Hotels, clinics and bank branches keep asking us for a reception robot: something that rolls up to a visitor, shows a friendly face on a screen, talks, waves, and can throw a short film or slides on a wall. It needs two simple arms that only gesture and carry nothing. Plan on 2,000 a year, and I need the build cost under $1,300. We're a small robot assembler with a sheet-metal shop. Our brake bends up to 3 mm and we have no welders. Moulds we buy in.

It lives indoors on lobby floors, so it meets 12 mm door strips, 1:12 ramps and open stairs, and it has to notice a stair edge by itself, map or no map. Keep it under a metre tall with its face tipped right up, under 500 mm wide, and under 22 kg so that it can be lifted into a van. I want 0.8 m/s on level floor it knows, and it should be able to shuffle sideways along a counter without turning away from the visitor. It should see people's legs all round it. It has to last a ten-hour day on one charge and refill overnight. The face should turn at least 80 degrees to each side and tip up 25 degrees from level, so it can look at people standing close. If a child stops an arm at its tip, the arm must give way below 10 N. There must be a stop button that cuts all the motors.

Two things are fixed. It charges on our existing wall dock: 24 V, two contacts 36 mm apart, 134 mm above the floor, at the robot's back. And the face is the 10.1-inch touch panel we already buy, 229 x 149 x 8 mm with 217 x 136 lit. Cleaners will wipe it with a damp cloth, and sooner or later someone spills a drink on it.

**Design reasoning**

**What can tip it, and what it stands on**

A tall face on a narrow base makes tipping the first load case. I take 19 kg as the mass and about 275 mm as the height of its centre, an estimate to be weighed later. Shuffling sideways rules out two driven wheels and a castor. That leaves three or four omni wheels. Four at the same radius would put the tipping lines about 96 mm from the middle, but they need suspension to keep all four on the floor, and a fourth gearmotor. Three always touch, and the cost aim favours them. The price is a closer tipping line. The wheels stand at radius 145, their inner roller rows at 135.5, so the line is 135.5/2 = 68 mm out, and about 66 from the centre of mass. The robot tips at 9.81 x 66/275 = 2.4 m/s², and at about 1.5 down a 1:12 ramp. I limit acceleration and braking to 1.2, and ease that on slopes, which an accelerometer reads.

Mass therefore goes low. The chassis is a 6 mm steel disc of 189 mm radius, about 4.7 kg. In aluminium it would save 3 kg and lift the centre of mass to about 314 mm. The battery sits directly on it. Above that the flat structure is aluminium.

Each 100 mm wheel has a brushed 12 V gearmotor, 1.2 N m rated and 2.5 peak. On the ramp, gravity takes 186/12 = 15.5 N. In the worst direction one wheel carries two thirds of that, 15.5 x 2/3 x 0.05 = 0.52 N m. On a 12 mm strip a wheel bearing 62 N needs 62 x 0.0325 = 2.0 N m, within the peak. Going straight ahead the rear wheel would meet the strip broadside, on rollers only 17 mm across, so the robot first turns by 30 degrees. Two wheels then still meet it 60 degrees off their rolling direction, and the push they need has to be worked out. At 0.8 m/s a wheel turns at no more than 153 rpm, and the motor gives 200.

A bent 3 mm steel U straddles each wheel. The gearbox is screwed to one leg, and the axle's outer end runs in a ball bearing in the other, so the gearbox shaft isn't a cantilever. Both seats are reamed in line after bending.

**Seeing stairs and legs**

Six distance sensors look 25 degrees down through the skirt, one on each side of each wheel. Their spots fall 52.5/tan 25° = 113 mm outside the windows, so an edge ahead shows 167 mm before a front wheel reaches it. From 0.5 m/s the robot stops in 0.5²/2.4 = 104 mm, plus 25 for 50 ms of delay. From 0.8 it would need 307. So 0.8 m/s is allowed only ahead, on floor mapped as level. Unmapped floor gets 0.5 ahead, and other directions get 0.35 on any floor. Twelve infrared rangers behind a dark polycarbonate band watch for legs all round.

**A frame without welds**

Load-bearing covers would save parts, but then every service job would take the structure apart. Instead four posts, sawn from one aluminium extrusion, join the chassis to a 3 mm top plate, with two M4 screws in each end. A 2 mm deck between them carries the power and motion boards. The rear posts leave 164 mm between them, and the battery in its strap is 157 wide, so the pack comes out backwards once the rear shell is off.

**Neck and head**

Cables have to cross the pan axis. A slip ring would allow endless turning, which nobody asked for, and it costs money. I use a hollow spindle with a 16 mm bore and let the leads twist over ±90 degrees. The spindle runs in two 6805 bearings under the top plate. A push of 186 x 66/730 = 17 N at the tilt axis already lifts a wheel, so I size neck and yoke for 20 N there.

Visitors will grab the head and arms. Gears that withstand that would be large, so each of these axes has a friction clutch:

- Pan: a 25 mm gearmotor of 0.4 N m through 3:1 gives 1.2 N m, where the clutch slips. Turning the head with its yoke, about 3 kg, takes a few tenths.
- Arms: the same gearmotor through 2:1 gives 0.8 N m. An arm of about 0.3 kg needs some 0.2. The clutch slips near 1 N m. On the way down the arm's weight adds to that, so the tip presses with up to 1.2/0.173 = 7 N.
- Tilt: a self-locking worm gearmotor holds the head without power, so no brake is needed. I use 2 of its 3 N m. With the projector behind the axis balancing the screen, even a 50 mm imbalance of 2.2 kg takes only 1.1. The clutch slips at 3.

One motor type for three axes also serves the cost aim. Their pinions are sintered steel and their gears moulded acetal. The arms' angle sensors read the shafts, so a slip loses no position there. Pan and tilt count at the motor and find home again at a Hall switch after a slip; their magnets and stops turn with the head.

The tilt yoke is 3 mm steel. The head frame is 2 mm aluminium: its web backs the display and carries cameras and computer. The projector's blower exhausts through a duct in the rear cover.

**Covers that come out of simple moulds**

At 2,000 a year moulds pay. Most covers are ABS; the windows and lamp covers that must pass infrared or light are polycarbonate, except two laser-cut acrylic panes in the chest. Walls are 3.2 mm on the torso and mostly 2 to 2.5 elsewhere, with about 1 degree of draft. The torso splits front and rear, because grille, windows, switches and charging contacts face those ways. The head splits left and right, because its ear recesses face sideways; a front-and-rear split would need a slide for each. Tongues close most of the seams from behind. Snap-on side panels cover most of the torso seam and its notches for the arms' hubs.

The collar forms a dish under the head, where a spilled drink collects. A V-ring on the neck runs on the dish's floor and shuts the hole.

**Supply**

The pack is 14.4 V x 20 Ah = 288 Wh, against 26 W x 10 h = 260 Wh. It charges at 3 A, about 7.5 hours. The stop button drops a relay that feeds all seven drives. It needs 10 N at 485 mm height, where 25 N would lift the rear wheel.

**Building and servicing it**

Wheel units, floor sensors and front posts go on the chassis, then the deck and rear posts. Skirt, ranger ring, band and battery follow, then the top plate with pan and shoulder drives, and the collar. The head is built on its own neck on a bench, lowered onto the spindle and held by two screws. Chest, back, side panels and arms close it. The skirt comes off downward and bares the wheels.

**Check against the brief**

- Height: met, 850 mm looking nearly level and about 886 tipped right up. Width: met, 430 over the arms.
- Mass: met at 19 kg, to be confirmed on a scale.
- Speed: met going ahead on mapped level floor; slower elsewhere and in other directions by choice. Sideways travel: met.
- Ramp: torque met; stability on it to be tested.
- 12 mm strips: to be tested, at 0.3 m/s and turned.
- Stair edges: missed at 0.8 m/s, where it sees an edge 167 mm ahead but needs 307 to stop, so there it relies on the map; at 0.5 and below to be tested on dark and shiny floors. Two more distance sensors must look down from the chest, one for each front wheel's path, and show an edge more than 307 mm ahead of the wheel; other directions keep to 0.35 on mapped floor too. Legs: to be tested.
- Ten hours: to be tested. The reserve is a tenth, and long projector use eats it. Missed once the pack has aged to 80%: 230 Wh last 8.9 hours, so it needs more capacity. Overnight charge: met at 7.5 hours.
- Face: met, 90 degrees each way and 28 up.
- Arm: about 7 N by the sum, with the clutch set to 1 N m. At 1.5 N m the tip reaches 10 N, so the clutch's breakaway after standing has to be measured.
- Stop button: met, it cuts all seven drives. Display: the panel fits, but the 217 x 136 opening has no play and its 8 mm radii hide the lit corners, so it and the gasket's opening must be enlarged. Dock: voltage, spacing and height of the contacts met; they end 14 mm inside the base's edge, so the dock's reach is to be tested.
- Projection: not shown. The beam leaves the back of the head level at 724 mm and can only tip down, so picture height and brightness have to be worked out.
- Talking and waving: loudspeakers, microphones and arms are in; loudness is to be tested.
- Wiping and spills: to be tested. The neck is sealed; the collar's screw holes are closed only by the screws' heads, and the body seams are only lapped. The vent slots in the back lie above the power board and need a baffle. The four collar screws need sealing washers, since a drink in the dish runs down to them.
- Workshop: met, no bend over 3 mm and no welds.
- Cost: not costed; it must be priced against $1,300 before moulds are ordered. Three wheels, brushed motors, a shared small gearmotor and no slip ring serve it.

The weak spot I can't leave is a shove: about 17 N at head height starts to tip it, and so can a dead stop against an unseen kerb. Three feet at the chassis' rim, midway between the wheels and just clear of strips and ramps, must catch it. Their height and the shove they hold have to be worked out and tested, and neck and yoke sized again for that push. An arm raised beyond 145 degrees can meet the turned head, and only the controller keeps them apart, so the hubs' stop lugs must grow on one side, mirrored between left and right arm, to end the swing before that. Switched off, only the gearing holds the wheels, and behind the motors there is no room for brakes. Relays that stay closed without power must short the wheel motors once it stands, before the power switch cuts the supply. On a ramp it can still creep, so it may be switched off only on level floor, and the creep has to be tested.

The model that follows has none of these changes yet. Feet, chest sensors, relays, lugs, baffle, screen opening and larger pack must be in and tested before a robot is released to a lobby; the washers can go in at assembly.

design.py (build123d, millimetres) builds the pieces and their assembly, and ends with product, the parts list, where each made piece names the folder of its shop programs. Its other words: bodies: what moves as one, the first standing still; joins: how the copies of a body hold; joints: a tree, each at 0 in the pose drawn; flexible: thin and springy; couples: gears, screws, belts and cables; rolls: how it runs on the floor; springs: their two ends; cables: drawn only; order: each copy with the way it comes from, and how far; show: about six seconds of the product at work; along: threaded on before the wire is fixed; yearly: how many are made in a year; spec: the ratings, loads, sizes and flows of such a product; drives: what moves each axis; tools: tool points with their payload. Part 1 of 5:

FILE: design.py
"""Reception robot: an omni-wheel base, a barrel torso with two flippers, and a screen head that pans and tilts."""

import math
from bisect import bisect
from functools import cache
from itertools import accumulate

from build123d import *


# ---------------------------------------------------------------- axes
WHEEL_D, WHEEL_W, WHEEL_RADIUS = 100, 36, 145
WHEEL_Z = WHEEL_D / 2
WHEEL_ANGLES = {"left": 330, "right": 210, "rear": 90}
SHOULDER_Y, SHOULDER_Z = -16, 494
TILT_Z = 730
LOOK_UP, LEFT_SWING, RIGHT_SWING = 5, 100, 52

# ---------------------------------------------------------------- mouldings in general
WALL, THIN_WALL, WELL_WALL, DRAFT, SEAM_GAP = 3.2, 2.5, 2, 1, 0.3
HALF_GAP = 0.1  # from the middle plane to each of the head's shells
CORE_DRAFT, SHUT_OFF_DRAFT = 0.6, 3.5  # on bosses and in their holes; where the mould's halves shut on each other
CORNER_R, CREASE_R, ROOT_R = 1.25, 3, 0.8  # in the inside corners between walls; in blunt ones; at the roots of ribs and in thin walls
GATE_FLAT, GATE_SPOT = 0.5, 0.15  # flats on which gates are cut off, clear of the neighbours: hidden, and on a face in view
SLOPE = math.tan(math.radians(DRAFT))
BOSSES = {2.2: (4.6, 1.7), 2.9: (6, 2.3), 3.5: (7, 2.8)}  # thread-forming screw: boss tip, pilot
CLEAR = {2: 2.4, 2.2: 2.6, 2.9: 3.3, 3: 3.4, 3.5: 4.0, 4: 4.5, 6: 6.4}  # clearance holes
COARSE = {2: 0.4, 3: 0.5, 4: 0.7, 6: 1}  # thread pitches
CLINCH = {3: 4.2, 4: 5.4}  # holes for self-clinching nuts, wherever the sheet is thinner than the screw
HOOK_T, HOOK_W, HOOK_BARB, HOOK_LEAD, HOOK_GAP, HOOK_RAMP = 1.3, 8, 0.8, 2.5, 0.05, 0.5  # snap hooks; with the ramp a cover can be prised off
LAP, LAP_PLAY, LAP_KEY = 3, 0.15, 16  # one shell's tongue runs in the other's rebate, and a key of the full wall lines them up along the seam

# ---------------------------------------------------------------- base covers
SKIRT_FLOOR_Z, SKIRT_FLOOR_R, SKIRT_TOP_Z, BASE_R = 27, 124, 79, 193
SKIRT_CURVE = [(SKIRT_FLOOR_R, SKIRT_FLOOR_Z), (149, 30.5), (172, 41), (187, 57.5), (BASE_R, SKIRT_TOP_Z)]  # r, z
SKIRT_SCREW_R, SKIRT_SCREW_ANGLES, RING_SCREW_R, RING_SCREW_COUNT = 140, (30, 150, 270), 175, 6
WHEEL_WELL = (123, 170, 53)  # from, to, half width
FLOOR_WINDOW_SPREAD, FLOOR_WINDOW_FROM, FLOOR_WINDOW_TO, FLOOR_WINDOW_W = 26.5, 162, 187, 23
FLOOR_WINDOW_ANGLES = [a + s * FLOOR_WINDOW_SPREAD for a in WHEEL_ANGLES.values() for s in (-1, 1)]
FLOOR_WINDOW_T = 4  # with its flange
PANE_T, FLOOR_PANE_AT, FLOOR_PANE, FLOOR_LOOK = 1, (181, 52.5), (14, 7), 25  # a flat pane in each window, square to its sensor: r and z, size, degrees down
NOSE, NOSE_L, NOSE_PLAY, OPTICS_D, OPTICS_PITCH = (15, 9), 12, 0.4, 3, 6  # a distance sensor's nose, with emitter and receiver side by side
RING_TOP_Z, RING_WALL, RING_FLANGE_R, RING_LIP = 91, 3.5, 169, 3  # the flange ends clear of the wheels
RING_SLOT_L, RING_STEP_R = 4.6, 0.3  # radial slots for the ring's screws centre it, however much it has shrunk; the radius at its lip's foot
BAND_TOP_Z, BAND_FOOT_R, BAND_TOP_R, BAND_BOW_R, BAND_WALL, BAND_LIP = 114, BASE_R - 0.3, 188, 90, 2, 6
RANGER_COUNT, RANGER_R, RANGER_Z, RANGER_SIZE, RANGER_PITCH = 12, 175, 96, (18, 60), 53
BOOT_Y, BOOT_FROM, BOOT, BOOT_TUNNEL, BOOT_AXIS, BOOT_SQUEEZE = 15, -1, (11, 9), (5, 4.6), 2, 0.3  # round each ranger's emitter

# ---------------------------------------------------------------- torso covers
# z, half width, depth in front, depth behind, fullness: 2 is an ellipse
TORSO_ROWS = [(104, 191, 191, 191, 2), (114, 188, 188, 188, 2), (128, 181, 181, 181, 2), (143, 171, 170, 170, 2), (155, 162, 160, 160, 2.05),
              (165, 156, 151, 150, 2.25), (175, 160, 147, 140, 2.7), (190, 167, 150, 135, 3.1), (215, 175, 154, 134, 3.3), (260, 180, 157, 135, 3.2),
              (350, 181, 158, 135, 3.05), (440, 180, 156, 134, 3), (485, 177, 149, 130, 2.95), (520, 171, 137, 124, 2.85), (548, 163, 124, 118, 2.65),
              (566, 151, 119, 116, 2.45), (578, 138, 116, 115, 2.25), (590, 120, 108, 108, 2.1)]
COLLAR_ROWS = [(500, 175, 145, 128, 2.9), (520, 171, 137, 124, 2.85), (536, 167, 129, 121, 2.75), (548, 163, 124, 118, 2.65), (566, 151, 119, 116, 2.45),
               (573, 144, 117.5, 115.5, 2.3), (579, 135, 116.5, 115, 2.2), (583, 130, 115.5, 114.5, 2.1), (589, 128, 114, 113, 2.05), (595, 123, 109, 109, 2),
               (602, 112, 99, 99, 2)]
BIB = [(0, 518), (50, 519), (95, 527), (123, 545), (135, 572), (140, 610)]  # x, z of the collar's edge
BIB_PROUD, SIDE_X, SIDE_DRAFT, WAIST_Z = 0.8, 160, 0.6, 165
HEM_H, HEM_IN, HEM_UP = 0.8, 4, 7  # the raised hem along the bib's edge; how far its other side lies inward and upward
DISH_R = 176.5
NECK_HOLE_D, NECK_SEAL_Z, NECK_SEAL_SEAT_D = 41, 550, 54  # a V-ring on the neck runs on the dish's floor, so a spill stays outside
BRIM_R, BRIM_Z, BRIM_ANGLE = 104, 586, 20  # the dish flares here, so that the chin clears it at every pan, also with the head on its lower stop
COLLAR_SCREWS = [(x, y) for x in (-52, 52) for y in (-58, 58)]
BOW_Z, BOW_Y, BOW_LEAN, BOW_W, BOW_H, BOW_WAIST, BOW_T, BOW_KNOT = 580, -116.4, 18, 31, 20, 9, 3.5, (5, 7, 1.5)
PANEL_Z, PANEL_EDGE, PANEL_FOOT = 364, 2, -187.3
PANEL_ROWS = [(0, 96, 188, 3), (2, 95, 187, 3), (3.8, 89, 181, 3), (5, 70, 155, 2.7), (5.8, 10, 30, 2)]  # height, half depth, half length, fullness
PANEL_HOOKS, PANEL_HOOK_SPAN, CATCH_T, CATCH_H = (-150, -30, 80, 168), 40, 1.6, 7  # the hooks catch behind ribs in the shells
PANEL_HOOK_L = WALL + CATCH_H + 0.1
PANEL_BARB, PANEL_RAMP = 1.3, 0.8  # deep barbs, since the two rows catch in different shells
TORSO_GAP = 0.8  # between the front and the rear shell, which each seat on their own posts; the tongue shuts it from behind
TONGUE_Y, REBATE_Y = LAP - TORSO_GAP / 2, LAP + TORSO_GAP / 2
TORSO_LIP, TORSO_LAPS, TORSO_KEY_Z = 1.7, ((124, 286), (302, 560)), 316  # the lap's outer lip, and from where to where it runs
DOME_Z, DOME_D = 447, 15
EYE_Z, EYE_D = 397, 22
GRILLE_Z, GRILLE_PITCH, GRILLE_HOLE, GRILLE_D = 324, 4.25, 2.2, 94.5
GRILLE_BACK_Y = -155.3  # the wall behind the grille is flat
SLOT_Z, SLOT_L, SLOT_H, SLOT_EYES = 238, 124, 19, (-38, 38)
EYE_SEAT_Y, SLOT_SEAT_Y = -156.3, -153.6
CHEST_SENSOR_PITCH, FRONT_DOME_Y, REAR_DOME_Y, DOME_PITCH = 24, -144, 122, 28
WOOFER_Y, WOOFER_PITCH, WOOFER_FLANGE, WOOFER_D = -145, 82, 98, 88
BOX_DEPTH, BOX_SOCKET_Y, BOX_SOCKET_D, PLUG_HOOD, LONG_BOSS_STEP = 78, -20, 8, (9, 20), 19
SWITCH_Z, SWITCH_SEAT_Y, SWITCH_PAD = 385, 132.5, (40, 30)
STOP_BUTTON_Z, STOP_SEAT_Y, STOP_SEAT_D, MUSHROOM = 485, 126, 34, (32, 22)  # the head's diameter and height
VENT_Z, VENT_COUNT, VENT_PITCH, VENT_SIZE = 300, 7, 9, (70, 3)
CHARGE_Z, CHARGE_Y, CHARGE_PITCH, CHARGE_SCREW_PITCH = 134, 160, 36, 66

# ---------------------------------------------------------------- head covers, about the tilt axis with the screen upright
# y, crown, brow corner x and z, half width, jaw corner x and z, underside, easing of the two corners
HEAD_ROWS = [(-143, 103, 126, 70, 126.5, 122, -103, -124, 7, 20), (-126, 105, 126.5, 71.5, 127.5, 122, -105, -133, 7, 20),
             (-105, 108, 127.5, 74, 129, 118, -106, -139.5, 9, 24), (-80, 112, 128, 77, 132.5, 112, -108, -152, 12, 28),
             (-45, 117, 129, 80, 140, 118, -117, -166, 20, 30), (0, 120, 124, 84, 146, 122, -122, -172, 28, 30),
             (45, 116, 116, 83, 141, 117, -118, -166, 32, 30), (85, 102, 100, 74, 124, 102, -106, -150, 30, 28),
             (115, 82, 79, 60, 98, 81, -84, -119, 24, 22), (136, 56, 55, 40, 69, 55, -54, -77, 17, 16), (147, 16, 26, 9, 33, 26, -19, -27, 7, 7)]
FACE_SEAM = [(-132, -160), (-106, -140), (-76, -123), (-61, -95), (-70, -45), (-75, 0), (-63, 48), (-36, 80), (-7, 102), (10, 135)]  # y, z
CHIN_Z = -40  # where the chin cover parts from the cheeks
CHIN_LUG_W, CHIN_LUG_TOP = 26, -98  # the chin cover's lugs lie on the bezel's back and fork round its lower bosses
HEAD_LIP, HEAD_LAPS = 1.2, [(10, 36, 30, 200), (54, 200, 40, 200), (106, 200, -200, -42), (-96, -50, -200, -135)]  # from y, to y, from z, to z
HEAD_KEY = Plane((0, 115, -119), (0, 0.8, -0.6), (1, 0, 0))  # its x points out of the wall
HOOD_RIBS, HOOD_RIB_T, HOOD_RIB_END = [(20, 112), (60, 105)], 1.6, 8  # x, underside; they reach under the head shells' edge
BEZEL_Y, BEZEL_R, BEZEL_BLEND, BLEND_FOOT_Z = -136, 1000, 1.5, -122
SCREEN_Y, SCREEN_Z, SCREEN, SCREEN_MOUTH = -122, -13, (217, 136, 8), (244, 157, 18)  # width, height, corner
DISPLAY, GASKET_T, GASKET_GAP = (229, 149, 8), 1.5, 1  # the foam gasket is squeezed by a third
BROW_Z, BROW_RECESS, BROW_LENSES, LENS_D = 80, (98, 19, 1), (-38, 13, 38), 13
BROW_PINHOLES, PINHOLE_D = [(-25, 75), (-25, 85)], 3
BROW_SIDE_X, BROW_SIDE_Z, LENS_BEVEL = 87, 75, 1.1
CHIN_LENS_Z, CHIN_LENS_D, MICROPHONES, MICROPHONE_D = -108, 5, [(-40, -113), (0, -120), (40, -113)], 1.6
FACE_SCREWS = [(-63, 80), (63, 80), (-72, -100), (72, -100)]
EAR_D, EAR_FLOOR_X, EAR_RING_H, EAR_RING_WALL, EAR_DISC_D, EAR_CROWN = 104, 134, 7.5, 1.4, 82, 4.5
EAR_SCREWS, EAR_SPEAKER_D, EAR_SPEAKER_H, EAR_HOOK_R, EAR_HOOK_L = [(-27, -17), (-27, 17), (32, 0)], 36, 7, 37, WELL_WALL + 0.05
EAR_SOUND_GAP, EAR_NOTCHES, EAR_NOTCH = 2.5, 6, (28, 4.5)  # between disc and ring; notches in the disc's rim
EAR_LEADS, EAR_LEAD_D = [(10, 10.5), (EAR_D / 2 - 4.5, 0)], 6  # y, z of the holes that pass the speaker's and the lamp's plugs
NECK_SLOT = (-44, 102, 24)  # from y, to y, half width
HEAD_GATE_Z, CHIN_GATE_Z = -169.8, -138.9  # flats for the gates, under the head shells and the chin
PORT_Z, PORT_SIZE, PORT_RISE, PORT_Y, PORT_DEPTH, PORT_SCREW_PITCH = -6, (84, 70, 22), 5, 137, 10, 60  # the projector's port, its middle above the lens
DUCT, DUCT_RISE, DUCT_GAP, OUTLET_SLOTS, OUTLET_PITCH, OUTLET_W = (52, 15), 23.5, 0.3, 11, 4.6, 3  # from the projector's blower out through its cover

# ---------------------------------------------------------------- flippers, about the pivot: z outward, the tip toward -y
FLIPPER_X, FLIPPER_MID, FLIPPER_SIZE, RIM_H = 175, -60, (61, 113, 2.4), 15  # half width, half length, fullness
CROWN_LAND = 0.6  # cover and tip end in a blunt edge on the rim
FLIPPER_ROWS = [(CROWN_LAND, 59, 111, 2.4), (6, 52, 99, 2.35), (14, 40, 77, 2.2), (21, 24, 47, 2.1), (24.7, 5, 10, 2)]
COVER_END_Y = FLIPPER_MID + FLIPPER_ROWS[0][2] - GATE_FLAT
TIP_Y, TIP_R = -128, 150
TIP_SPIGOT_T, TIP_SPIGOT_L = 1.4, 6  # bonded inside the rim
HUB_D, HUB_L = 40, 17
LEDGE_Z, LEDGE_OPENING, BACK_TOP, BACK_T = 6, (84, 172, 26), 1, 2.5
RIB_T, RIB_X, RIB_END_Y, RIB_TOP, RIB_SLOPE, HUB_RIBS = 2, 30, -136, 15, 5.5, 6  # the frame of ribs on the back
STOP_R, STOP_ANGLE, LUG_ARC, LUG_T, LUG_H = 16.5, 15, 44, 3.5, 4.4  # the hub's lug meets a screw's head 5 degrees past each end of the range
RIM_SCREWS = [(-24, 30), (24, 30), (-24, -150), (24, -150)]
COVER_HOOKS, COVER_HOOK_SPAN, COVER_HOOK_L = (-20, -100), 92, RIM_H - LEDGE_Z + 0.05
COVER_RAMP, PRY_NOTCH = HOOK_BARB, (8, 1)  # the barbs let go over 45 degrees when a blade in the rim's notch lifts the cover
SLEEVE_AF, SLEEVE_PLAY, SLEEVE_PROUD, SLEEVE_BOSS_D = 15, 0.06, 0.3, 21  # the steel hexagon in the hub
LAMP_Y, LAMP_Z, LAMP_SIZE, LAMP_PITCH = -68, 10, (50, 84), 72

# ---------------------------------------------------------------- frame and drives
PLATE, SHEET, BOARD_T = 3, 2, 1.6  # bends have an inside radius of one thickness
# Steel low down and aluminium above it keep the centre of mass low, and the battery brings it over the middle of the three wheels.
CHASSIS_T, CHASSIS_R, FLOOR_Z, DECK_Z, TOP_Z = 6, 189, SKIRT_TOP_Z, 205, 520
CHASSIS_Z = FLOOR_Z - CHASSIS_T
WHEEL_MOTOR_U, WHEEL_BEARING_U, WHEEL_PILOT_D, WHEEL_FLANGE = 114, 164.5, 12, (54, 34, 3)  # 37 mm flanged gearbox
WHEEL_MOTOR_SCREWS = [(x, y) for x in (-22.5, 22.5) for y in (-8, 8)]
WHEEL_HANG, WHEEL_SLOT, WHEEL_BRACKET_W = CHASSIS_Z - WHEEL_Z, (WHEEL_W + 5, 94), 120
WHEEL_UNIT_SCREWS = [(u, y) for u in (125, 156.5) for y in (-54.5, 54.5)]
HANG, HANG_FOOT, HANG_SCREW, HANG_PITCH, HANG_SEAT = 26, 20, 13, 18, 16  # brackets that hang under the top plate: drop, foot, screws, bearing seat
AXLE_D, AXLE_FLAT, AXLE_COLLAR_D, AXLE_JOURNAL_D = 10, 9, 18, 8
AXLE_FROM, AXLE_SET_SCREW, AXLE_HUB, AXLE_NUT, AXLE_SHOULDER, AXLE_TO = 118.5, 124, 132, 150.5, 163.5, 170
HARNESS_HOLES, GROMMET_D, EARTH_SCREW = [(98, 40), (0, -84), (-98, 40)], 18, (-92, 0)
BATTERY, BATTERY_PLUG, PAD_T, STRAP_W, STRAP_FOOT, STRAP_TAB = (152, 76, 70), (-56, 40), 3, 60, 20, (30, 16)
PAD_SIZE, PAD_CORNER = (STRAP_W, BATTERY[1] - 8), 4
BATTERY_Y = 64
STRAP_SCREWS, DRIVER_HOLE_D = [(x, y) for x in (-12, 12) for y in (-53, 53)], 9
POST_FRONT_X, POST_FRONT_Y = 64, -112
POST_REAR_X, POST_REAR_Y = 98, 96  # the battery passes between the rear posts, and so does the driver for the front shell's screws
POST_W, POST_D, POST_WALL, POST_PORT_D, POST_THREAD_L, POST_SINK_D = 32, 20, 2, 7.5, 15, 9
POST_PORTS = [(s * (POST_W - POST_PORT_D) / 2, POST_D / 2) for s in (-1, 1)]
DECK_SCREW_Z, DECK_HALF_W, DECK_REAR_Y, DECK_TAB_W, DECK_WING = 190, 80, 111, 14, 24
FRONT_SCREW_Z, REAR_SCREW_Z = (270, 470), (245, 445)
MOTION_BOARD, POWER_BOARD, SENSOR_BOARD = (0, -42, 150, 96), (0, 62, 150, 92), (0, -32, 110, 54)  # x, y, length, width
BOARD_MARGIN, BOARD_CORNER, BOARD_HOLE_D, STANDOFF_D, STANDOFF_H, LONG_STANDOFF_H, BATTERY_VOLTS = 5, 2, 3.2, 4.2, 8, 12, 14.4
MODULE, GEAR_W, BACKLASH, GEAR_PLAY, PINION_TEETH, SHOULDER_TEETH, PAN_TEETH = 1, 7, 0.2, 0.2, 20, 40, 60
SMALL_MOTOR_PITCH, SMALL_SHAFT_D, SMALL_SHAFT_FLAT, SMALL_FLAT_FROM, PINION_LIFT = 17, 4, 3.5, 4, 8.5  # 25 mm gearbox face
PINION_HUB_D, PINION_HUB_L, PINION_SET_Z = 10, PINION_LIFT - SMALL_FLAT_FROM, -2
SHOULDER_CENTRES, PAN_CENTRES = MODULE * (PINION_TEETH + SHOULDER_TEETH) / 2, MODULE * (PINION_TEETH + PAN_TEETH) / 2
SHOULDER_IN_X, SHOULDER_OUT_X, GEAR_WEB, GEAR_RIM, END_PLAY = 108, 150, 3, 2.2, 0.2
SHAFT_D, SHAFT_BORE, SHAFT_COLLAR_D, CLUTCH_D, SHAFT_FROM, SHAFT_TO = 12, 5, 26, 14, 106, 189
BUSH_FLANGE, RUNNING_FIT, PRESS_FIT = 1, 0.08, 0.01  # seats of bearings and bushes are reamed M7
COLLAR_FROM, COLLAR_TO = SHOULDER_IN_X + PLATE + BUSH_FLANGE + END_PLAY, SHOULDER_IN_X + PINION_LIFT
CLUTCH_TO, HUB_SEAT = SHOULDER_OUT_X - PLATE - BUSH_FLANGE - END_PLAY, FLIPPER_X - HUB_L - 2  # a washer lies under the hub
CLUTCH_FLAT, CLUTCH_WASHER_D, CLUTCH_NUT_H = 13, 28, 7
SPRING_WIRE, SPRING_D, SPRING_COILS, SPRING_FREE, SPRING_FITTED = 2.5, 20, 2, 20.5, 14  # 37 N/mm: 240 N, so a flipper slips at 1 N m
DISC_SPRING, DISC_FITTED = (14.2, 28, 0.8), 1.25  # DIN 2093 C 28, 1.8 high when free: 700 N, so the head slips at 3 N m
HOME_R, MAGNET_D, MAGNET_H, HOME_SCREW, RING_MAGNET, RING_MAGNET_X = 13.5, 5, 2, 9, (SHAFT_D, 18, 3), SHOULDER_OUT_X + 1.5
PAN_HOUSING_D, PAN_BEARING, PAN_SPACER, PAN_LIP, PAN_LIP_D, PAN_SCREW_R = 52, (25, 37, 7), 10, 3, 34, 22.25  # bearing 6805
PAN_SINK_D, SEAT_CHAMFER, FINE_PITCH, LOCKNUT_PITCH, LOCKNUT_H = 6.8, 0.4, 1, 1.5, 10.5
SPINDLE_FROM, SPINDLE_BORE, SPINDLE_SHOULDER_D, SPINDLE_FLANGE_D, SPINDLE_FLANGE_T, GEAR_PILOT_D = 474, 16, 28.6, 49, 4.8, 35
NECK_D, NECK_FROM, SPIGOT_D, SPIGOT_L, SPIGOT_FIT, SOCKET_L, SOCKET_LEAD = 38, 537, 28, 24, 0.04, 40, 1
NECK_SCREW_Z, NECK_SCREW_ANGLES, NECK_SINK_D, NECK_SCREW_SINK = 543, (10, 170), 10, 0.5  # uneven, so that the head goes on one way only
PAN_GEAR_Z, PAN_STOP_R, PAN_STOP_ANGLE = TOP_Z + PINION_LIFT, 29.5, 105  # the spindle's pin meets the stop screws 5 degrees past each end of the range
PAN_PIN, PAN_PIN_DEPTH, PAN_MAGNET = (3, 14), 7, (3, 2)
PAN_WASHER_D, PAN_WASHER_T, PILOT_FLAT = 52, 1, 34.2
PAN_SPRING, PAN_SPRING_FITTED = (35.5, 51.5, 0.6), 0.85  # disc spring for bearing 6205, 1.5 high when free: 135 N on two faces at radius 22, so the head slips at 1.2 N m
CIRCLIP, CIRCLIP_GROOVE_W = (33, 40.8, 1.5), 1.6  # DIN 471 for a 35 shaft
YOKE_Z, YOKE_X, YOKE_W, YOKE_SCREW_R, TILT_SEAT = 609, 98, 46, 13, 21
WORM_SCREWS = [(y, z) for y in (-14, 14) for z in (13, -27)]  # 40 x 58 gearbox face
WORM_SHAFT_D, WORM_SHAFT_FLAT, WORM_SOCKET = 8, 7, (0, -98, -37)
FRAME_X, FRAME_Y, FRAME_ARM_H, FRAME_REAR_Y = 110, SCREEN_Y + 1 + GASKET_GAP + DISPLAY[2], 52, 59
PIVOT_FLANGE_D, PIVOT_HUB_D, PIVOT_SCREW_R, PIVOT_SET_X, PIVOT_SET_D = 37, 20, 14.5, 102.5, 6
TILT_HUB_FROM, TILT_HUB_TO, TILT_COLLAR_T, CLUTCH_PLATE_D, CLUTCH_PLATE_BORE, CLUTCH_SCREW_R = 96, 124, 3.5, 48, 16, 19.5
TILT_TRAVEL, TILT_OVERRUN, TILT_STOP_W = 28, 1, 10  # lugs on the head frame meet the yoke's legs just past each end of the range
SHELF_Z, SHELF_FROM_Y, SHELF_TAB_Z, SHELF_SCREWS = -22, 43, 16, [(51, -9), (51, 9)]
PROJECTOR, PROJECTOR_Y = (84, 92, 30), 81
PROJECTOR_REAR = PROJECTOR_Y + PROJECTOR[1] / 2
PROJECTOR_SCREWS = [(x, PROJECTOR_Y + y) for x in (-32, 32) for y in (-32, 32)]
COMPUTER, COMPUTER_Z, COMPUTER_PITCH = (136, 88), -8, (126, 78)
SENSOR_FOOT, SENSOR_FOOT_SCREWS, SENSOR_BRACKET_W = 14.5, [(9.5, -10.5), (9.5, 10.5)], 30
BROW_SCREW_X, MODULE_SCREW_PITCH, MICROPHONE_SCREWS, LEAD_SLOT = 42, 14, [(-28, -112), (28, -112)], (20, 5)
TILT_HOME_Z, PAN_HOME_ANGLE, PAN_HOME_R = 24, 45, 29.5

# ---------------------------------------------------------------- where the plugs stand on the boards (x, y from each board's middle)
MOTION_PLUGS = {"left wheel": (67, 20), "left flipper": (69, -6), "left angle": (69, -20), "left lamp": (69, -31),
                "rear wheel": (-67, 20), "right flipper": (-69, -6), "right angle": (-69, -20), "right lamp": (-69, -31),
                "front": (-28, -42), "right wheel": (0, -40), "sensors": (24, -42),
                "tilt": (-55, 42), "tilt home": (-41, 42), "head": (-29, 42), "back": (-17, 42), "motor rail": (0, 38), "logic": (21, 42), "pan home": (38, 42), "pan": (53, 42)}
POWER_PLUGS = {"battery": (-62, -24), "thermistor": (-68, 12), "switch": (-22, 10), "charge": (-56, 38), "stop": (-4, 9), "head": (58, 38), "motor rail": (0, -32), "logic": (21, -40)}
SENSOR_PLUGS = {"floor 1": (9, -21), "floor 2": (49, 0), "floor 3": (-49, 0), "floor 4": (-7, -21), "floor 5": (34, 21), "floor 6": (-34, 21),
                "chest 1": (39, -21), "chest 2": (-23, -21), "chest 3": (24, -21), "rangers": (-39, -21), "motion": (0, 21)}
COMPUTER_SOCKETS = {name: (15 * k - 52.5, z) for z, row in (
    (39, ("right speaker", "right lamp", "camera", "display", "depth camera", "fill light", "left lamp", "left speaker")),
    (-39, ("data", "woofer", "power", "microphones", "projector"))) for k, name in enumerate(row)}
SOCKET_Y = FRAME_Y + STANDOFF_H + BOARD_T + 6
LAMP_PLUG, RANGER_PLUGS = (0, 24), {"in": (-4.5, -8), "out": (-4.5, 8)}

# ---------------------------------------------------------------- patterns worked out from the sizes above
ON = (Align.CENTER, Align.CENTER, Align.MIN)
SIDES = (-0.5, 0.5)
RANGER_ANGLES = [360 / RANGER_COUNT * (k + 0.5) for k in range(RANGER_COUNT)]
SENSOR_BACK = GASKET_GAP + NOSE_L  # from a pane to its sensor's board
CHEST_SENSORS = [(0, EYE_SEAT_Y, EYE_Z), *((x, SLOT_SEAT_Y, SLOT_Z) for x in SLOT_EYES)]
FLOOR_PANE_PLANE = Plane((FLOOR_PANE_AT[0], 0, FLOOR_PANE_AT[1]), (0, 1, 0), (math.cos(math.radians(FLOOR_LOOK)), 0, -math.sin(math.radians(FLOOR_LOOK))))
WOOFER_SCREWS = [(x * WOOFER_PITCH, GRILLE_Z + z * WOOFER_PITCH) for x in SIDES for z in SIDES]
FRONT_SCREWS = [(x, z) for x in (-POST_FRONT_X, POST_FRONT_X) for z in FRONT_SCREW_Z]
REAR_SCREWS = [(x, z) for x in (-POST_REAR_X, POST_REAR_X) for z in REAR_SCREW_Z]
POST_PLACES = [Pos(s * x, y, FLOOR_Z) * Rot(Z=turn) for x, y, turn in ((POST_FRONT_X, POST_FRONT_Y, 0), (POST_REAR_X, POST_REAR_Y, 180)) for s in (-1, 1)]
POST_SCREWS = [tuple((place * Pos(x, y)).position)[:2] for place in POST_PLACES for x, y in POST_PORTS]
BOARD_SCREWS, SENSOR_BOARD_SCREWS = ([(x + i * (length - 2 * BOARD_MARGIN), y + j * (width - 2 * BOARD_MARGIN)) for x, y, length, width in boards for i in SIDES for j in SIDES]
                                     for boards in ((MOTION_BOARD, POWER_BOARD), (SENSOR_BOARD,)))
COMPUTER_SCREWS = [(i * COMPUTER_PITCH[0], COMPUTER_Z + j * COMPUTER_PITCH[1]) for i in SIDES for j in SIDES]
MODULE_SCREWS = [(x + s * MODULE_SCREW_PITCH, BROW_SIDE_Z) for x in (-BROW_SIDE_X, BROW_SIDE_X) for s in SIDES]
CAMERA_LEADS = [(0, BROW_Z - 3), (-BROW_SIDE_X, BROW_SIDE_Z), (BROW_SIDE_X, BROW_SIDE_Z), (0, CHIN_LENS_Z)]
THIRDS = (90, 210, 330)


# ================================================================ sculpted bodies
def eased(rows, step):
    """Rows at even steps, on curves that pass through the given rows and never overshoot them."""
    spans = [math.hypot(b[0] - a[0], max(abs(v - u) for u, v in zip(a[1:], b[1:]))) for a, b in zip(rows, rows[1:])]
    rates = [[(v - u) / h for u, v in zip(a, b)] for a, b, h in zip(rows, rows[1:], spans)]
    slopes = [rates[0], *([2 * p * q / (p + q) if p * q > 0 else 0 for p, q in zip(a, b)] for a, b in zip(rates, rates[1:])), rates[-1]]
    starts, count, out = [0, *accumulate(spans)], round(sum(spans) / step), []
    for s in (starts[-1] * i / count for i in range(count + 1)):
        k = min(bisect(starts, s), len(spans)) - 1
        t, h = (s - starts[k]) / spans[k], spans[k]
        out.append([(1 + 2 * t) * (1 - t) ** 2 * a + t * (1 - t) ** 2 * h * p + t * t * (3 - 2 * t) * b + t * t * (t - 1) * h * q
                    for a, b, p, q in zip(rows[k], rows[k + 1], slopes[k], slopes[k + 1])])
    return out


def oval(z, half_x, front, rear, fullness, start=90, count=40):
    """Points round a superellipse at height z."""
    turns = [math.radians(start + 360 * (k + 0.5) / count) for k in range(count)]
    reach = [(abs(math.cos(t)) ** fullness + abs(math.sin(t)) ** fullness) ** (-1 / fullness) for t in turns]
    return [Vector(half_x * r * math.cos(t), (rear if math.sin(t) > 0 else front) * r * math.sin(t), z) for t, r in zip(turns, reach)]


def head_ring(y, top, brow_x, brow_z, half_x, jaw_x, jaw_z, bottom, brow_ease, jaw_ease):
    """Points round the head at y: arcs for crown, cheeks and chin, with eased corners."""
    brow, jaw = Vector(brow_x, y, brow_z), Vector(jaw_x, y, jaw_z)
    crown = Edge.make_three_point_arc((-brow_x, y, brow_z), (0, y, top), brow)
    cheek = Edge.make_three_point_arc(brow, (half_x, y, (brow_z + jaw_z) / 2), jaw)
    chin = Edge.make_three_point_arc(jaw, (0, y, bottom), (-jaw_x, y, jaw_z))
    run = lambda arc, a, b, n: [arc @ (a + (b - a) * k / n) for k in range(n + 1)]
    corner = lambda p, c, q: [p * (1 - t) ** 2 + c * 2 * t * (1 - t) + q * t * t for t in (0.25, 0.5, 0.75)]
    upper = run(crown, 0.5, 1 - brow_ease / crown.length, 6)
    side = run(cheek, brow_ease / cheek.length, 1 - jaw_ease / cheek.length, 8)
    lower = run(chin, jaw_ease / chin.length, 0.5, 5)
    half = upper + corner(upper[-1], brow, side[0]) + side + corner(side[-1], jaw, lower[0]) + lower
    ring = half + [Vector(-p.X, y, p.Z) for p in half[-2:0:-1]]
    return ring[len(half):] + ring[:len(half)]


def skin(rings, inset, axis=Vector(0, 0, 1)):
    """A smooth solid lofted through rings of points, its surface moved inward by inset."""
    count, sections = len(rings[0]), []
    way = lambda p, q, r: (q - p).normalized() * (r - q).length + (r - q).normalized() * (q - p).length if p != q != r else r - p
    spacing = [0, *accumulate(sum((r[(k + 1) % count] - r[k]).length for r in rings) / len(rings) for k in range(count))]
    for i, ring in enumerate(rings):
        before, after = rings[max(i - 1, 0)], rings[min(i + 1, len(rings) - 1)]
        normals = [way(ring[k - 1], ring[k], ring[(k + 1) % count]).cross(way(before[k], ring[k], after[k])).normalized() for k in range(count)]
        if i in (0, len(rings) - 1):  # the end sections stay flat
            lift = sum(n.dot(axis) for n in normals) / count
            normals = [n + axis * (lift - n.dot(axis)) for n in normals]
        sections.append(Wire([Edge.make_spline([p - n * inset for p, n in zip(ring, normals)], periodic=True, parameters=spacing)]))
    return Solid.make_loft(sections)


def half_space(plane, size=1000):
    """All that lies in front of a plane."""
    return Solid.make_box(size, size, size, plane.shift_origin(plane.from_local_coords((-size / 2, -size / 2, 0))))


def box(xs, ys, zs):
    """A box between two values of each coordinate."""
    (x0, x1), (y0, y1), (z0, z1) = sorted(xs), sorted(ys), sorted(zs)
    return Solid.make_box(x1 - x0, y1 - y0, z1 - z0, Plane((x0, y0, z0)))


def peg(plane, d, length, draft=DRAFT):
    """A round post or pin from a plane along its normal, which widens by the draft."""
    plane = Plane(plane.origin, plane.x_dir * 0.8 + plane.y_dir * 0.6, plane.z_dir)
    return Solid.make_cone(d / 2, d / 2 + length * math.tan(math.radians(draft)), length, plane) if draft else Solid.make_cylinder(d / 2, length, plane)


def spun(profile):
    """A body of revolution about z through (radius, z) corners."""
    with BuildPart() as body:
        with BuildSketch(Plane.XZ):
            Polygon(*profile, align=None)
        revolve(axis=Axis.Z)
    return body.part


def facing(way, x, y, z):
    """A plane at a point, facing along an axis such as "-y"."""
    return Plane((x, y, z), z_dir={"x": (1, 0, 0), "y": (0, 1, 0), "z": (0, 0, 1), "-x": (-1, 0, 0), "-y": (0, -1, 0), "-z": (0, 0, -1)}[way])


def polar(r, degrees):
    return r * math.cos(math.radians(degrees)), r * math.sin(math.radians(degrees))


def tapered(plane, sizes, depth, draft=DRAFT):
    """A rounded rectangle (width, height, corner) carried along the plane's normal, widening by the draft."""
    grow = depth * math.tan(math.radians(draft))
    with BuildPart() as block:
        for offset_by, more in ((0, 0), (depth, grow)):
            with BuildSketch(plane.offset(offset_by)):
                if sizes[2] * 2 == sizes[1]:
                    SlotOverall(sizes[0] + 2 * more, sizes[1] + 2 * more)
                else:
                    RectangleRounded(sizes[0] + 2 * more, sizes[1] + 2 * more, sizes[2] + more)
        loft(ruled=True)
    return block.part


def boss(plane, screw, length, pilot_depth):
    """A boss for a thread-forming screw, from its tip toward the wall that carries it."""
    tip, pilot = BOSSES[screw]
    return peg(plane, tip, length, CORE_DRAFT) - peg(plane, pilot + 0.1, pilot_depth, -CORE_DRAFT)


def well(plane, screw, length, inset=0.0):
    """A tube that takes a screw's head down to the plane: its outside, or with an inset a surface within its wall."""
    return peg(plane.offset(inset), {3: 6.6, 4: 9.2}[screw] + 4 - 2 * inset, length)


def hook(plane, length, root, flare=0.3, ramp=0.0, barb=HOOK_BARB):
    """A snap hook that hangs from the plane, its barb toward the plane's x, catching at length below; with a ramp it can be prised off."""
    crest, tip = -length - ramp, -length - ramp - HOOK_LEAD
    with BuildPart() as arm:
        with BuildSketch(Plane(plane.origin, plane.x_dir, -plane.y_dir)):
            Polygon((barb + flare, root), (-HOOK_T - (root + length) * SLOPE, root), (-HOOK_T, -length), (-HOOK_T + 0.2, tip),
                    (-0.3, tip), (barb, crest - 0.4), (barb, crest), (0, -length), (0, 0), (barb + 0.1, 0), align=None)
        extrude(amount=HOOK_W / 2, both=True)
        with BuildSketch(Plane(plane.origin + plane.z_dir * root, -plane.y_dir, plane.x_dir)):
            Trapezoid(HOOK_W, root - tip, 90 - DRAFT, align=(Align.CENTER, Align.MIN))
        extrude(amount=HOOK_W / 2, both=True, mode=Mode.INTERSECT)
    return arm.part


def inside(bodies, within):
    """The bodies, cut off where they leave another."""
    return [solid for body in bodies for solid in (body & within).solids()]


def blended(body, radius, pick):
    """A body with a radius on the edges that pick takes from all of its edges."""
    return body.solid().fillet(radius, pick(body.solid().edges()))


def at_height(z):
    """Picks the edges that lie level at z."""
    return lambda edges: edges.filter_by(lambda edge: all(abs((edge @ t).Z - z) < 0.01 for t in (0, 0.3, 0.7, 1)))


def gate_flat(point, outward, draft=CORE_DRAFT):
    """What a flat for a gate takes off a piece that is drawn upward."""
    return half_space(Plane(point, z_dir=(*outward, math.tan(math.radians(draft)))))


def reworked(part, zone, work):
    """A part with work done on what lies in a zone."""
    return Part() + work((part & zone).solid()).solid().fuse(*(part - zone).solids(), glue=True)


@cache
def torso_body(inset=0):
    """Torso and base dome in one, with a drafted flat on each side for the panels."""
    with BuildPart() as body:
        add(skin([oval(*row) for row in eased(TORSO_ROWS, 12)], inset))
        with BuildSketch(Plane.XY.offset(WAIST_Z)):
            x, lean = SIDE_X - inset, 200 * math.tan(math.radians(SIDE_DRAFT))
            Polygon((x, 0), (x - lean, -200), (250, -200), (250, 200), (x - lean, 200), align=None)
            mirror(about=Plane.YZ)
        extrude(amount=500, mode=Mode.SUBTRACT)
    return body.part


@cache
def collar_body(inset=0):
    """The shoulders, with the dish in which the head's underside swings."""
    with BuildPart() as body:
        add(skin([oval(*row) for row in eased(COLLAR_ROWS, 6)], inset - BIB_PROUD))
        with Locations((0, 0, TILT_Z)):
            Sphere(DISH_R + inset, mode=Mode.SUBTRACT)
        brim = lambda r: (r, BRIM_Z + (r - BRIM_R) * math.tan(math.radians(BRIM_ANGLE)) - inset / math.cos(math.radians(BRIM_ANGLE)))
        add(Rot(Z=90) * spun([brim(80), brim(160), (160, TILT_Z), (80, TILT_Z)]), mode=Mode.SUBTRACT)
    return body.part


@cache
def head_body(inset=0):
    return skin([head_ring(*row) for row in eased(HEAD_ROWS, 13)], inset, Vector(0, 1, 0))


def dome(rows, inset=0):
    """A low oval crown on z = 0; the room inside it runs out through the rim."""
    (z0, a0, b0, n0), (z1, a1, b1, _) = rows[:2]
    step = (rows[0][2] - rows[-1][2]) / 14
    rings = [oval(z, a, b, b, n, count=32) for z, a, b, n in eased([(2 * z0 - z1 - 2, 2 * a0 - a1, 2 * b0 - b1, n0), *rows], step)]
    return skin(rings, inset)


def bib_room(way, gap=0.0):
    """What the collar takes of the torso in front of (-1) or behind (1) the seam; it narrows outward, for draft."""
    sections = []
    for y, less in ((0, gap), (way * 200, gap + 200 * SLOPE)):
        half = [(x * (1 - less / BIB[-1][0]), y, z + less * (BIB[-1][1] - z) / (BIB[-1][1] - BIB[0][1])) for x, z in BIB]
        edge = Edge.make_spline([(-x, y, z) for x, _, z in half[:0:-1]] + half)
        sections.append(Wire([edge, Edge.make_line(edge @ 1, edge @ 0)]))
    return Solid.make_loft(sections, ruled=True)


def face_room(way, gap=0.0):
    """What the face takes of the head on its left (1) or right (-1); the seam runs forward toward the ears, for draft."""
    sections = []
    for x, less in ((0, gap), (way * 200, gap + 200 * SLOPE * 1.5)):
        edge = Edge.make_spline([(x, y - less, z) for y, z in FACE_SEAM])
        corners = [edge @ 1, (x, -250, FACE_SEAM[-1][1]), (x, -250, FACE_SEAM[0][1]), edge @ 0]
        sections.append(Wire([edge, *(Edge.make_line(a, b) for a, b in zip(corners, corners[1:]))]))
    return Solid.make_loft(sections, ruled=True)


# ================================================================ base covers
def skirt_body(inset=0.0, top=SKIRT_TOP_Z, arc=360):
    """The bowl under the chassis, its surface moved inward by inset."""
    curve = Edge.make_spline([(r, 0, z) for r, z in SKIRT_CURVE], tangents=[(1, 0, 0.02), (0.05, 0, 1)])
    moved = lambda t: ((curve @ t).X - (curve % t).Z * inset, (curve @ t).Z + (curve % t).X * inset)
    floor, rim = (SKIRT_FLOOR_R, SKIRT_FLOOR_Z + inset), (BASE_R - inset, SKIRT_TOP_Z)
    with BuildPart() as body:
        with BuildSketch(Plane.XZ.rotated((0, 0, -arc / 2 if arc < 360 else WHEEL_ANGLES["rear"]))):
            with BuildLine():
                Spline(floor, *(moved(k / 8) for k in range(1, 8)), rim)
                Polyline(rim, *([(rim[0], top)] if top > SKIRT_TOP_Z else []), (0, top), (0, floor[1]), floor)
            make_face()
        revolve(axis=Axis.Z, revolution_arc=arc)
    return body.part


def floor_window_hole(gap=0.0):
    """Widens upward, so that the window goes in from inside."""
    length = FLOOR_WINDOW_TO - FLOOR_WINDOW_FROM
    return tapered(Plane.XY.offset(30).shift_origin((FLOOR_WINDOW_FROM + length / 2, 0, 30)), (length - 2 * gap, FLOOR_WINDOW_W - 2 * gap, 2 - gap), 36)


def skirt_openings():
    start, end, half = WHEEL_WELL
    well = tapered(Plane.XY.offset(20).shift_origin(((start + end) / 2, 0, 20)), (end - start, 2 * half, 5), 40)
    return [Rot(Z=a) * well for a in WHEEL_ANGLES.values()] + [Rot(Z=a) * floor_window_hole() for a in FLOOR_WINDOW_ANGLES]


SKIRT_SCREWS = [polar(SKIRT_SCREW_R, a) for a in SKIRT_SCREW_ANGLES]
RING_SCREWS = [polar(RING_SCREW_R, 360 * k / RING_SCREW_COUNT) for k in range(RING_SCREW_COUNT)]


def skirt_wells(inset=0.0):
    return [well(facing("-z", x, y, CHASSIS_Z), 4, 55, inset) for x, y in SKIRT_SCREWS]


def make_skirt():
    """The chassis' edge centres it. It comes off from below, and lays wheels and floor sensors bare."""
    with BuildPart() as skirt:
        add(skirt_body())
        add(skirt_body(THIN_WALL, SKIRT_TOP_Z + 1), mode=Mode.SUBTRACT)
        add(inside(skirt_wells(), skirt_body(THIN_WALL / 2)))
        add([*skirt_wells(WELL_WALL), *skirt_openings()], mode=Mode.SUBTRACT)
        with Locations([(x, y, CHASSIS_Z) for x, y in SKIRT_SCREWS]):
            Cylinder(CLEAR[4] / 2, 3 * WELL_WALL, mode=Mode.SUBTRACT)
    return skirt.part


def floor_pane_recess():
    """Outside the pane; it is open downward."""
    width, height = FLOOR_PANE
    brow = FLOOR_PANE_PLANE.from_local_coords((0, height / 2, 0))
    return tapered(Plane((brow.X, 0, brow.Z), (0, 1, 0), (0, 0, -1)), (width, 20, 1), 2 * height) & half_space(FLOOR_PANE_PLANE)


def floor_pane_pocket():
    """Behind the pane, for the sensor's nose; it is open upward."""
    back, length = FLOOR_PANE_PLANE.offset(-PANE_T), 20
    sill, brow = (back.from_local_coords((0, s * (NOSE[1] + 2 * NOSE_PLAY), 0)) for s in SIDES)
    return tapered(Plane((brow.X - length / 2, 0, sill.Z), (0, 1, 0)), (NOSE[0] + 2 * NOSE_PLAY, length, 0.5), 20) - half_space(back)


def make_floor_window():
    """A patch of the skirt's wall with a thin, flat pane in it, on a flange that is bonded to the inside."""
    with BuildPart() as window:
        add(skirt_body(0, arc=20) & floor_window_hole(0.15))
        add(skirt_body(THIN_WALL + 0.05, arc=16) & floor_window_hole(-2.5))
        add(skirt_body(FLOOR_WINDOW_T, arc=24), mode=Mode.SUBTRACT)
        add([floor_pane_recess(), floor_pane_pocket()], mode=Mode.SUBTRACT)
    return window.part


NOSE_GASKET = (*NOSE, 4)


def make_sensor_gasket():
    """Black foam between a distance sensor and its pane. It keeps the emitter's light from the receiver, and dust from both."""
    with BuildPart() as gasket:
        with BuildSketch():
            RectangleRounded(*NOSE_GASKET)
            with GridLocations(OPTICS_PITCH, 0, 2, 1):
                Circle(OPTICS_D / 2, mode=Mode.SUBTRACT)
        extrude(amount=GASKET_T)
    return gasket.part

def make_base_ring():
    """The white ring under the band; its flange carries the infrared rangers."""
    inner, flange_top = BASE_R - RING_WALL, FLOOR_Z + THIN_WALL
    with BuildPart() as ring:
        with BuildSketch(Plane.XZ) as section:
            step, corner = (BASE_R - 2.5, RING_TOP_Z), (inner - 0.6, flange_top)
            Polygon((RING_FLANGE_R, FLOOR_Z), (BASE_R, FLOOR_Z), (BASE_R - 0.3, RING_TOP_Z), step, (BASE_R - 2.6, RING_TOP_Z + RING_LIP),
                    (inner - 0.3, RING_TOP_Z + RING_LIP), corner, (RING_FLANGE_R + 0.1, flange_top), align=None)
            for point, radius in ((step, RING_STEP_R), (corner, CORNER_R)):
                fillet(section.vertices().sort_by_distance(point)[0], radius)
        revolve(axis=Axis.Z)
        add(gate_flat((0, BASE_R - GATE_SPOT, FLOOR_Z), (0, 1)), mode=Mode.SUBTRACT)
        for angle in RANGER_ANGLES:
            add([Rot(Z=angle) * boss(facing("-z", RANGER_R, y, RANGER_Z), 2.9, RANGER_Z - flange_top + 1, RANGER_Z - flange_top) for y in (-RANGER_PITCH / 2, RANGER_PITCH / 2)])
        with BuildSketch(Plane.XY.offset(FLOOR_Z)):
            with PolarLocations(RING_SCREW_R, RING_SCREW_COUNT):
                SlotOverall(RING_SLOT_L, CLEAR[3])
        extrude(amount=THIN_WALL, mode=Mode.SUBTRACT)
    return ring.part


def band_body(inset=0.0):
    """The band's outside, or with an inset a surface within its wall."""
    foot, lip, top = (BAND_FOOT_R - inset, RING_TOP_Z), BAND_TOP_R - 4.2 - inset, BAND_TOP_Z - 0.2 - inset
    with BuildPart() as body:
        with BuildSketch(Plane.XZ):
            with BuildLine():
                brim = (BAND_TOP_R - 0.7 * inset, top)
                RadiusArc(foot, brim, inset - BAND_BOW_R)
                Polyline(brim, (lip + 0.3 * inset, top), (lip - 2.8, BAND_TOP_Z + BAND_LIP), (0, BAND_TOP_Z + BAND_LIP), (0, RING_TOP_Z), foot)
            make_face()
        revolve(axis=Axis.Z)
    return body.part


def make_sensor_band():
    """Infrared-clear; it stands on the base ring, and the torso shells close over its lip."""
    with BuildPart() as band:
        add(band_body())
        add(band_body(BAND_WALL), mode=Mode.SUBTRACT)
    return band.part


def boot_tunnel():
    """From the emitter's leads outward."""
    return tapered(Plane.YZ.offset(BOOT_FROM + 1.5).shift_origin((BOOT_FROM + 1.5, BOOT_Y, BOARD_T + BOOT_AXIS)), (*BOOT_TUNNEL, 0.6), 20, 0)


def make_ranger_boot():
    """About its board. It shuts the emitter in and presses on the band, so that what the band reflects stays in it."""
    with BuildPart() as boot:
        with BuildSketch(Plane.YZ.offset(BOOT_FROM)):
            with Locations((BOOT_Y, BOARD_T + BOOT_AXIS)):
                RectangleRounded(*BOOT, 1.5)
        extrude(amount=20)
        add(Pos(-RANGER_R, 0, -RANGER_Z) * band_body(BAND_WALL - BOOT_SQUEEZE), mode=Mode.INTERSECT)
        with Locations((0, 0, BOARD_T)):
            Box(*RANGER_SIZE, BOOT[1], align=(Align.CENTER, Align.CENTER, Align.MAX), mode=Mode.SUBTRACT)
        add(boot_tunnel(), mode=Mode.SUBTRACT)
    return boot.part


# ================================================================ torso covers
@cache
def side_notches(way):
    """Behind the side panels: round the flippers' hubs, and for the panels' hooks."""
    with BuildPart() as notches:
        with BuildSketch(Plane.YZ.offset(SIDE_X - 15)):
            with Locations((SHOULDER_Y, SHOULDER_Z)):
                Circle(HUB_D / 2 + 2)
            if way < 0:
                with Locations((SHOULDER_Y / 2, SHOULDER_Z)):
                    Trapezoid(HUB_D + 7, -SHOULDER_Y, 90 - SHUT_OFF_DRAFT, rotation=90)
            with Locations([(SHOULDER_Y, PANEL_Z + z) for z in PANEL_HOOKS]):
                Trapezoid(HOOK_W + 0.5 + 2 * PANEL_HOOK_SPAN * math.tan(math.radians(SHUT_OFF_DRAFT)), PANEL_HOOK_SPAN, 90 - SHUT_OFF_DRAFT, rotation=-90 * way)
        extrude(amount=200)
        mirror(about=Plane.YZ)
    return notches.part


@cache
def shell_room(way):
    """The space of the front (-1) or rear (1) shell: its side of the seam, less the collar and the notches behind the side panels."""
    with BuildPart() as room:
        with BuildSketch(Plane.YZ):
            Polygon((way * TORSO_GAP / 2, BAND_TOP_Z + 2), (way * 300, BAND_TOP_Z - 1.15), (way * 300, 700), (way * TORSO_GAP / 2, 700), align=None)
        extrude(amount=300, both=True)
        add([bib_room(way), side_notches(way)], mode=Mode.SUBTRACT)
    return room.part


def torso_key(play=0.0):
    """The front shell's key, or with play its pocket in the rear shell, which leaves room for the gate's vestige on the key's end."""
    return box((-300, 300), (-1, REBATE_Y if play else TONGUE_Y), (TORSO_KEY_Z - LAP_KEY / 2 - play, TORSO_KEY_Z + LAP_KEY / 2 + play))


def torso_tongues():
    """The front shell's: they stop short of each notch."""
    gaps = [(SHOULDER_Z, HUB_D / 2 + 4), *((PANEL_Z + z, HOOK_W) for z in PANEL_HOOKS)]
    runs = Part() + [box((-300, 300), (-1, TONGUE_Y), run) for run in TORSO_LAPS]
    return inside((runs - [box((-400, 400), (-5, 5), (z - half, z + half)) for z, half in gaps]).solids(), torso_body(TORSO_LIP + LAP_PLAY))


def torso_rebates():
    return inside([box((-300, 300), (-1, REBATE_Y), (z0 - 0.5, z1 + 0.5)) for z0, z1 in TORSO_LAPS], torso_body(TORSO_LIP))


def catch_rib(length):
    """It runs along z and stands toward -x on a wall through the origin, which leans in by the draft; its foot lies just within that wall."""
    with BuildPart() as rib:
        for z in (0, length):
            wall, half = -z * math.tan(math.radians(SIDE_DRAFT)), CATCH_T / 2 + z * math.tan(math.radians(CORE_DRAFT))
            with BuildSketch(Plane.XY.offset(z)) as section:
                side = [(wall - CATCH_H, half), (wall + 0.03, half), (wall + 0.03, half + 2 * ROOT_R), (CATCH_H, half + 2 * ROOT_R)]
                Polygon(*((x, -y) for x, y in side), *reversed(side), align=None)
                fillet(section.vertices().filter_by(lambda v: v.X > wall and abs(v.Y) < half + ROOT_R), ROOT_R)
                fillet(section.vertices().group_by(Axis.X)[0], 0.3)
        loft(ruled=True)
    return rib.part


def catch_ribs(way):
    """From the end of each hook's notch to the front (-1) or rear (1) wall."""
    y, rib = SHOULDER_Y + way * PANEL_HOOK_SPAN / 2, catch_rib(110)
    wall = SIDE_X - WALL - abs(y) * math.tan(math.radians(SIDE_DRAFT))
    return [Plane((side * wall, y, PANEL_Z + z), (side, 0, 0), (0, way, 0)) * rib for side in (-1, 1) for z in PANEL_HOOKS]


def grille_holes():
    steps = [(k - 10.5) * GRILLE_PITCH for k in range(22)]
    return [(x, GRILLE_Z + z) for x in steps for z in steps if math.hypot(x, z) <= GRILLE_D / 2]


def front_plane(y, z):
    return Plane.XZ.offset(-y).shift_origin((0, y, z))


def rear_plane(y, z):
    return Plane((0, y, z), (1, 0, 0), (0, 1, 0))


def window_seats():
    return [peg(front_plane(EYE_SEAT_Y, EYE_Z), EYE_D + 0.3, 10), tapered(front_plane(SLOT_SEAT_Y, SLOT_Z), (SLOT_L + 0.3, SLOT_H + 0.3, (SLOT_H + 0.3) / 2), 10)]


def front_pads(inset=0.0):
    """What backs the two window seats."""
    return [peg(front_plane(EYE_SEAT_Y + 2 - inset, EYE_Z), EYE_D + 4 - 2 * inset, 12),
            tapered(front_plane(SLOT_SEAT_Y + 2 - inset, SLOT_Z), (SLOT_L + 4 - 2 * inset, SLOT_H + 4 - 2 * inset, SLOT_H / 2 + 2 - inset), 12)]


def long_boss(plane):
    """Cored down to the wall by a stepped pin; the screw bites beyond the step."""
    return peg(plane, CLEAR[3.5] + 4.4, 50, CORE_DRAFT) - peg(plane, CLEAR[3.5] + 0.4, LONG_BOSS_STEP, -CORE_DRAFT) - peg(plane.offset(LONG_BOSS_STEP), BOSSES[3.5][1] + 0.1, 40, -CORE_DRAFT)


def grille_room():
    """Between the woofer and the flat back of the grille."""
    return peg(rear_plane(GRILLE_BACK_Y, GRILLE_Z), GRILLE_D + 3.6, WOOFER_Y - GRILLE_BACK_Y)


def make_front_shell():
    with BuildPart() as shell:
        add(torso_body() & (shell_room(-1) + torso_key()))
        add(torso_tongues())
        add(torso_body(WALL), mode=Mode.SUBTRACT)
        baffle = peg(front_plane(WOOFER_Y, GRILLE_Z), GRILLE_D + 7, 20)
        posts = [long_boss(facing("-y", x, POST_FRONT_Y, z)) for x, z in FRONT_SCREWS]
        posts += [boss(facing("-y", x, WOOFER_Y, z), 3.5, 20, 9.5) for x, z in WOOFER_SCREWS]
        posts += [boss(facing("-y", x + s * CHEST_SENSOR_PITCH, y + SENSOR_BACK, z), 2.2, 20, SENSOR_BACK - 2) for x, y, z in CHEST_SENSORS for s in SIDES]
        posts += [boss(facing("-y", s * DOME_PITCH, FRONT_DOME_Y, DOME_Z), 2.2, 20, 8) for s in SIDES]
        add(inside([baffle, *front_pads()], torso_body(WALL / 2)))
        add(inside(posts + catch_ribs(-1), torso_body(WALL * 0.7)))
        add([*window_seats(), grille_room()], mode=Mode.SUBTRACT)
        with BuildSketch(front_plane(WOOFER_Y - 3, 0)):
            with Locations([(x, z) for x, _, z in CHEST_SENSORS]):
                SlotOverall(*(size + 2 * NOSE_PLAY for size in NOSE))
            with Locations((0, DOME_Z)):
                Circle(DOME_D / 2 + 0.2)
        extrude(amount=20, mode=Mode.SUBTRACT)
    holes = [peg(facing("-y", x, WOOFER_Y - 3, z), GRILLE_HOLE, 20, 0) for x, z in grille_holes()]
    return reworked(shell.part, peg(front_plane(WOOFER_Y - 4, GRILLE_Z), GRILLE_D + 3, 20, 0), lambda grille: grille - holes)


def rear_wells(inset=0.0):
    return [well(facing("y", x, POST_REAR_Y, z), 4, 50, inset) for x, z in REAR_SCREWS]


def switch_pads(inset=0.0):
    """The seats of the power switch and the stop button, from their backs."""
    return [tapered(rear_plane(SWITCH_SEAT_Y - WELL_WALL + inset, SWITCH_Z), (SWITCH_PAD[0] + 4 - 2 * inset, SWITCH_PAD[1] + 4 - 2 * inset, 10 - inset), 12),
            peg(rear_plane(STOP_SEAT_Y - WELL_WALL + inset, STOP_BUTTON_Z), STOP_SEAT_D + 4 - 2 * inset, 12)]


def rear_hollow():
    """Within the rear shell, with a radius where the side flats meet its back."""
    hollow = (torso_body(WALL) & half_space(rear_plane(-5, PANEL_Z))).solid()
    flats = hollow.faces().filter_by(GeomType.PLANE).filter_by(lambda face: abs(face.normal_at().X) > 0.9)
    return hollow.fillet(CREASE_R, flats.edges().filter_by(GeomType.BSPLINE))


def make_rear_shell():
    with BuildPart() as shell:
        add(torso_body() & (shell_room(1) - torso_key(LAP_PLAY)))
        add(torso_rebates(), mode=Mode.SUBTRACT)
        add(rear_hollow(), mode=Mode.SUBTRACT)
        posts = [boss(facing("y", s * DOME_PITCH, REAR_DOME_Y, DOME_Z), 2.2, 20, 8) for s in SIDES]
        posts += [boss(facing("y", s * CHARGE_SCREW_PITCH, CHARGE_Y, CHARGE_Z), 2.9, 25, 9) for s in SIDES]
        add(inside([*rear_wells(), *switch_pads(), *posts], torso_body(WALL / 2)))
        add(inside(catch_ribs(1), torso_body(WALL * 0.7)))
        add([*rear_wells(WELL_WALL), *switch_pads(WELL_WALL)], mode=Mode.SUBTRACT)
        with BuildSketch(front_plane(200, 0)):
            with Locations(REAR_SCREWS):
                Circle(CLEAR[4] / 2)
            with Locations((0, DOME_Z)):
                Circle(DOME_D / 2 + 0.2)
            with Locations((0, SWITCH_Z)):
                Rectangle(19.2, 12.9)  # rocker switch cut-out
            with Locations((0, STOP_BUTTON_Z)):
                Circle(8.1)  # 16 mm stop button
            with Locations([(s * CHARGE_PITCH, CHARGE_Z) for s in SIDES]):
                Circle(5.3)
            with Locations((0, VENT_Z)), GridLocations(0, VENT_PITCH, 1, VENT_COUNT):
                SlotOverall(*VENT_SIZE)
        extrude(amount=200 - POST_REAR_Y + 1, mode=Mode.SUBTRACT)
    return shell.part


def panel_hook_planes():
    return [Plane((s * (PANEL_HOOK_SPAN / 2 - HOOK_GAP), z, 0), (s, 0, 0), (0, 0, 1)) for z in PANEL_HOOKS for s in (-1, 1)]


def make_side_panel():
    with BuildPart() as panel:
        add(dome(PANEL_ROWS) & half_space(Plane.XY))
        add(dome(PANEL_ROWS, PANEL_EDGE), mode=Mode.SUBTRACT)
        add(half_space(facing("-y", 0, PANEL_FOOT, 0)), mode=Mode.SUBTRACT)  # a flat for the gate
        add([hook(plane, PANEL_HOOK_L, 4, ramp=PANEL_RAMP, barb=PANEL_BARB) for plane in panel_hook_planes()])
        with Locations((0, SHOULDER_Z - PANEL_Z)):
            Cylinder(HUB_D / 2 + 1, 30, mode=Mode.SUBTRACT)
    return panel.part


def collar_wells(inset=0.0):
    """The screws' wells, and the seat of the neck's seal."""
    seat = peg(facing("z", 0, 0, NECK_SEAL_Z - WELL_WALL + inset), NECK_SEAL_SEAT_D + 2 * (WELL_WALL - inset), 14)
    return [seat, *(well(facing("z", x, y, TOP_Z + PLATE), 4, 70, inset) for x, y in COLLAR_SCREWS)]


BOW_PLANE = Plane((0, BOW_Y, BOW_Z), (1, 0, 0), (0, *polar(1, 180 - BOW_LEAN)))
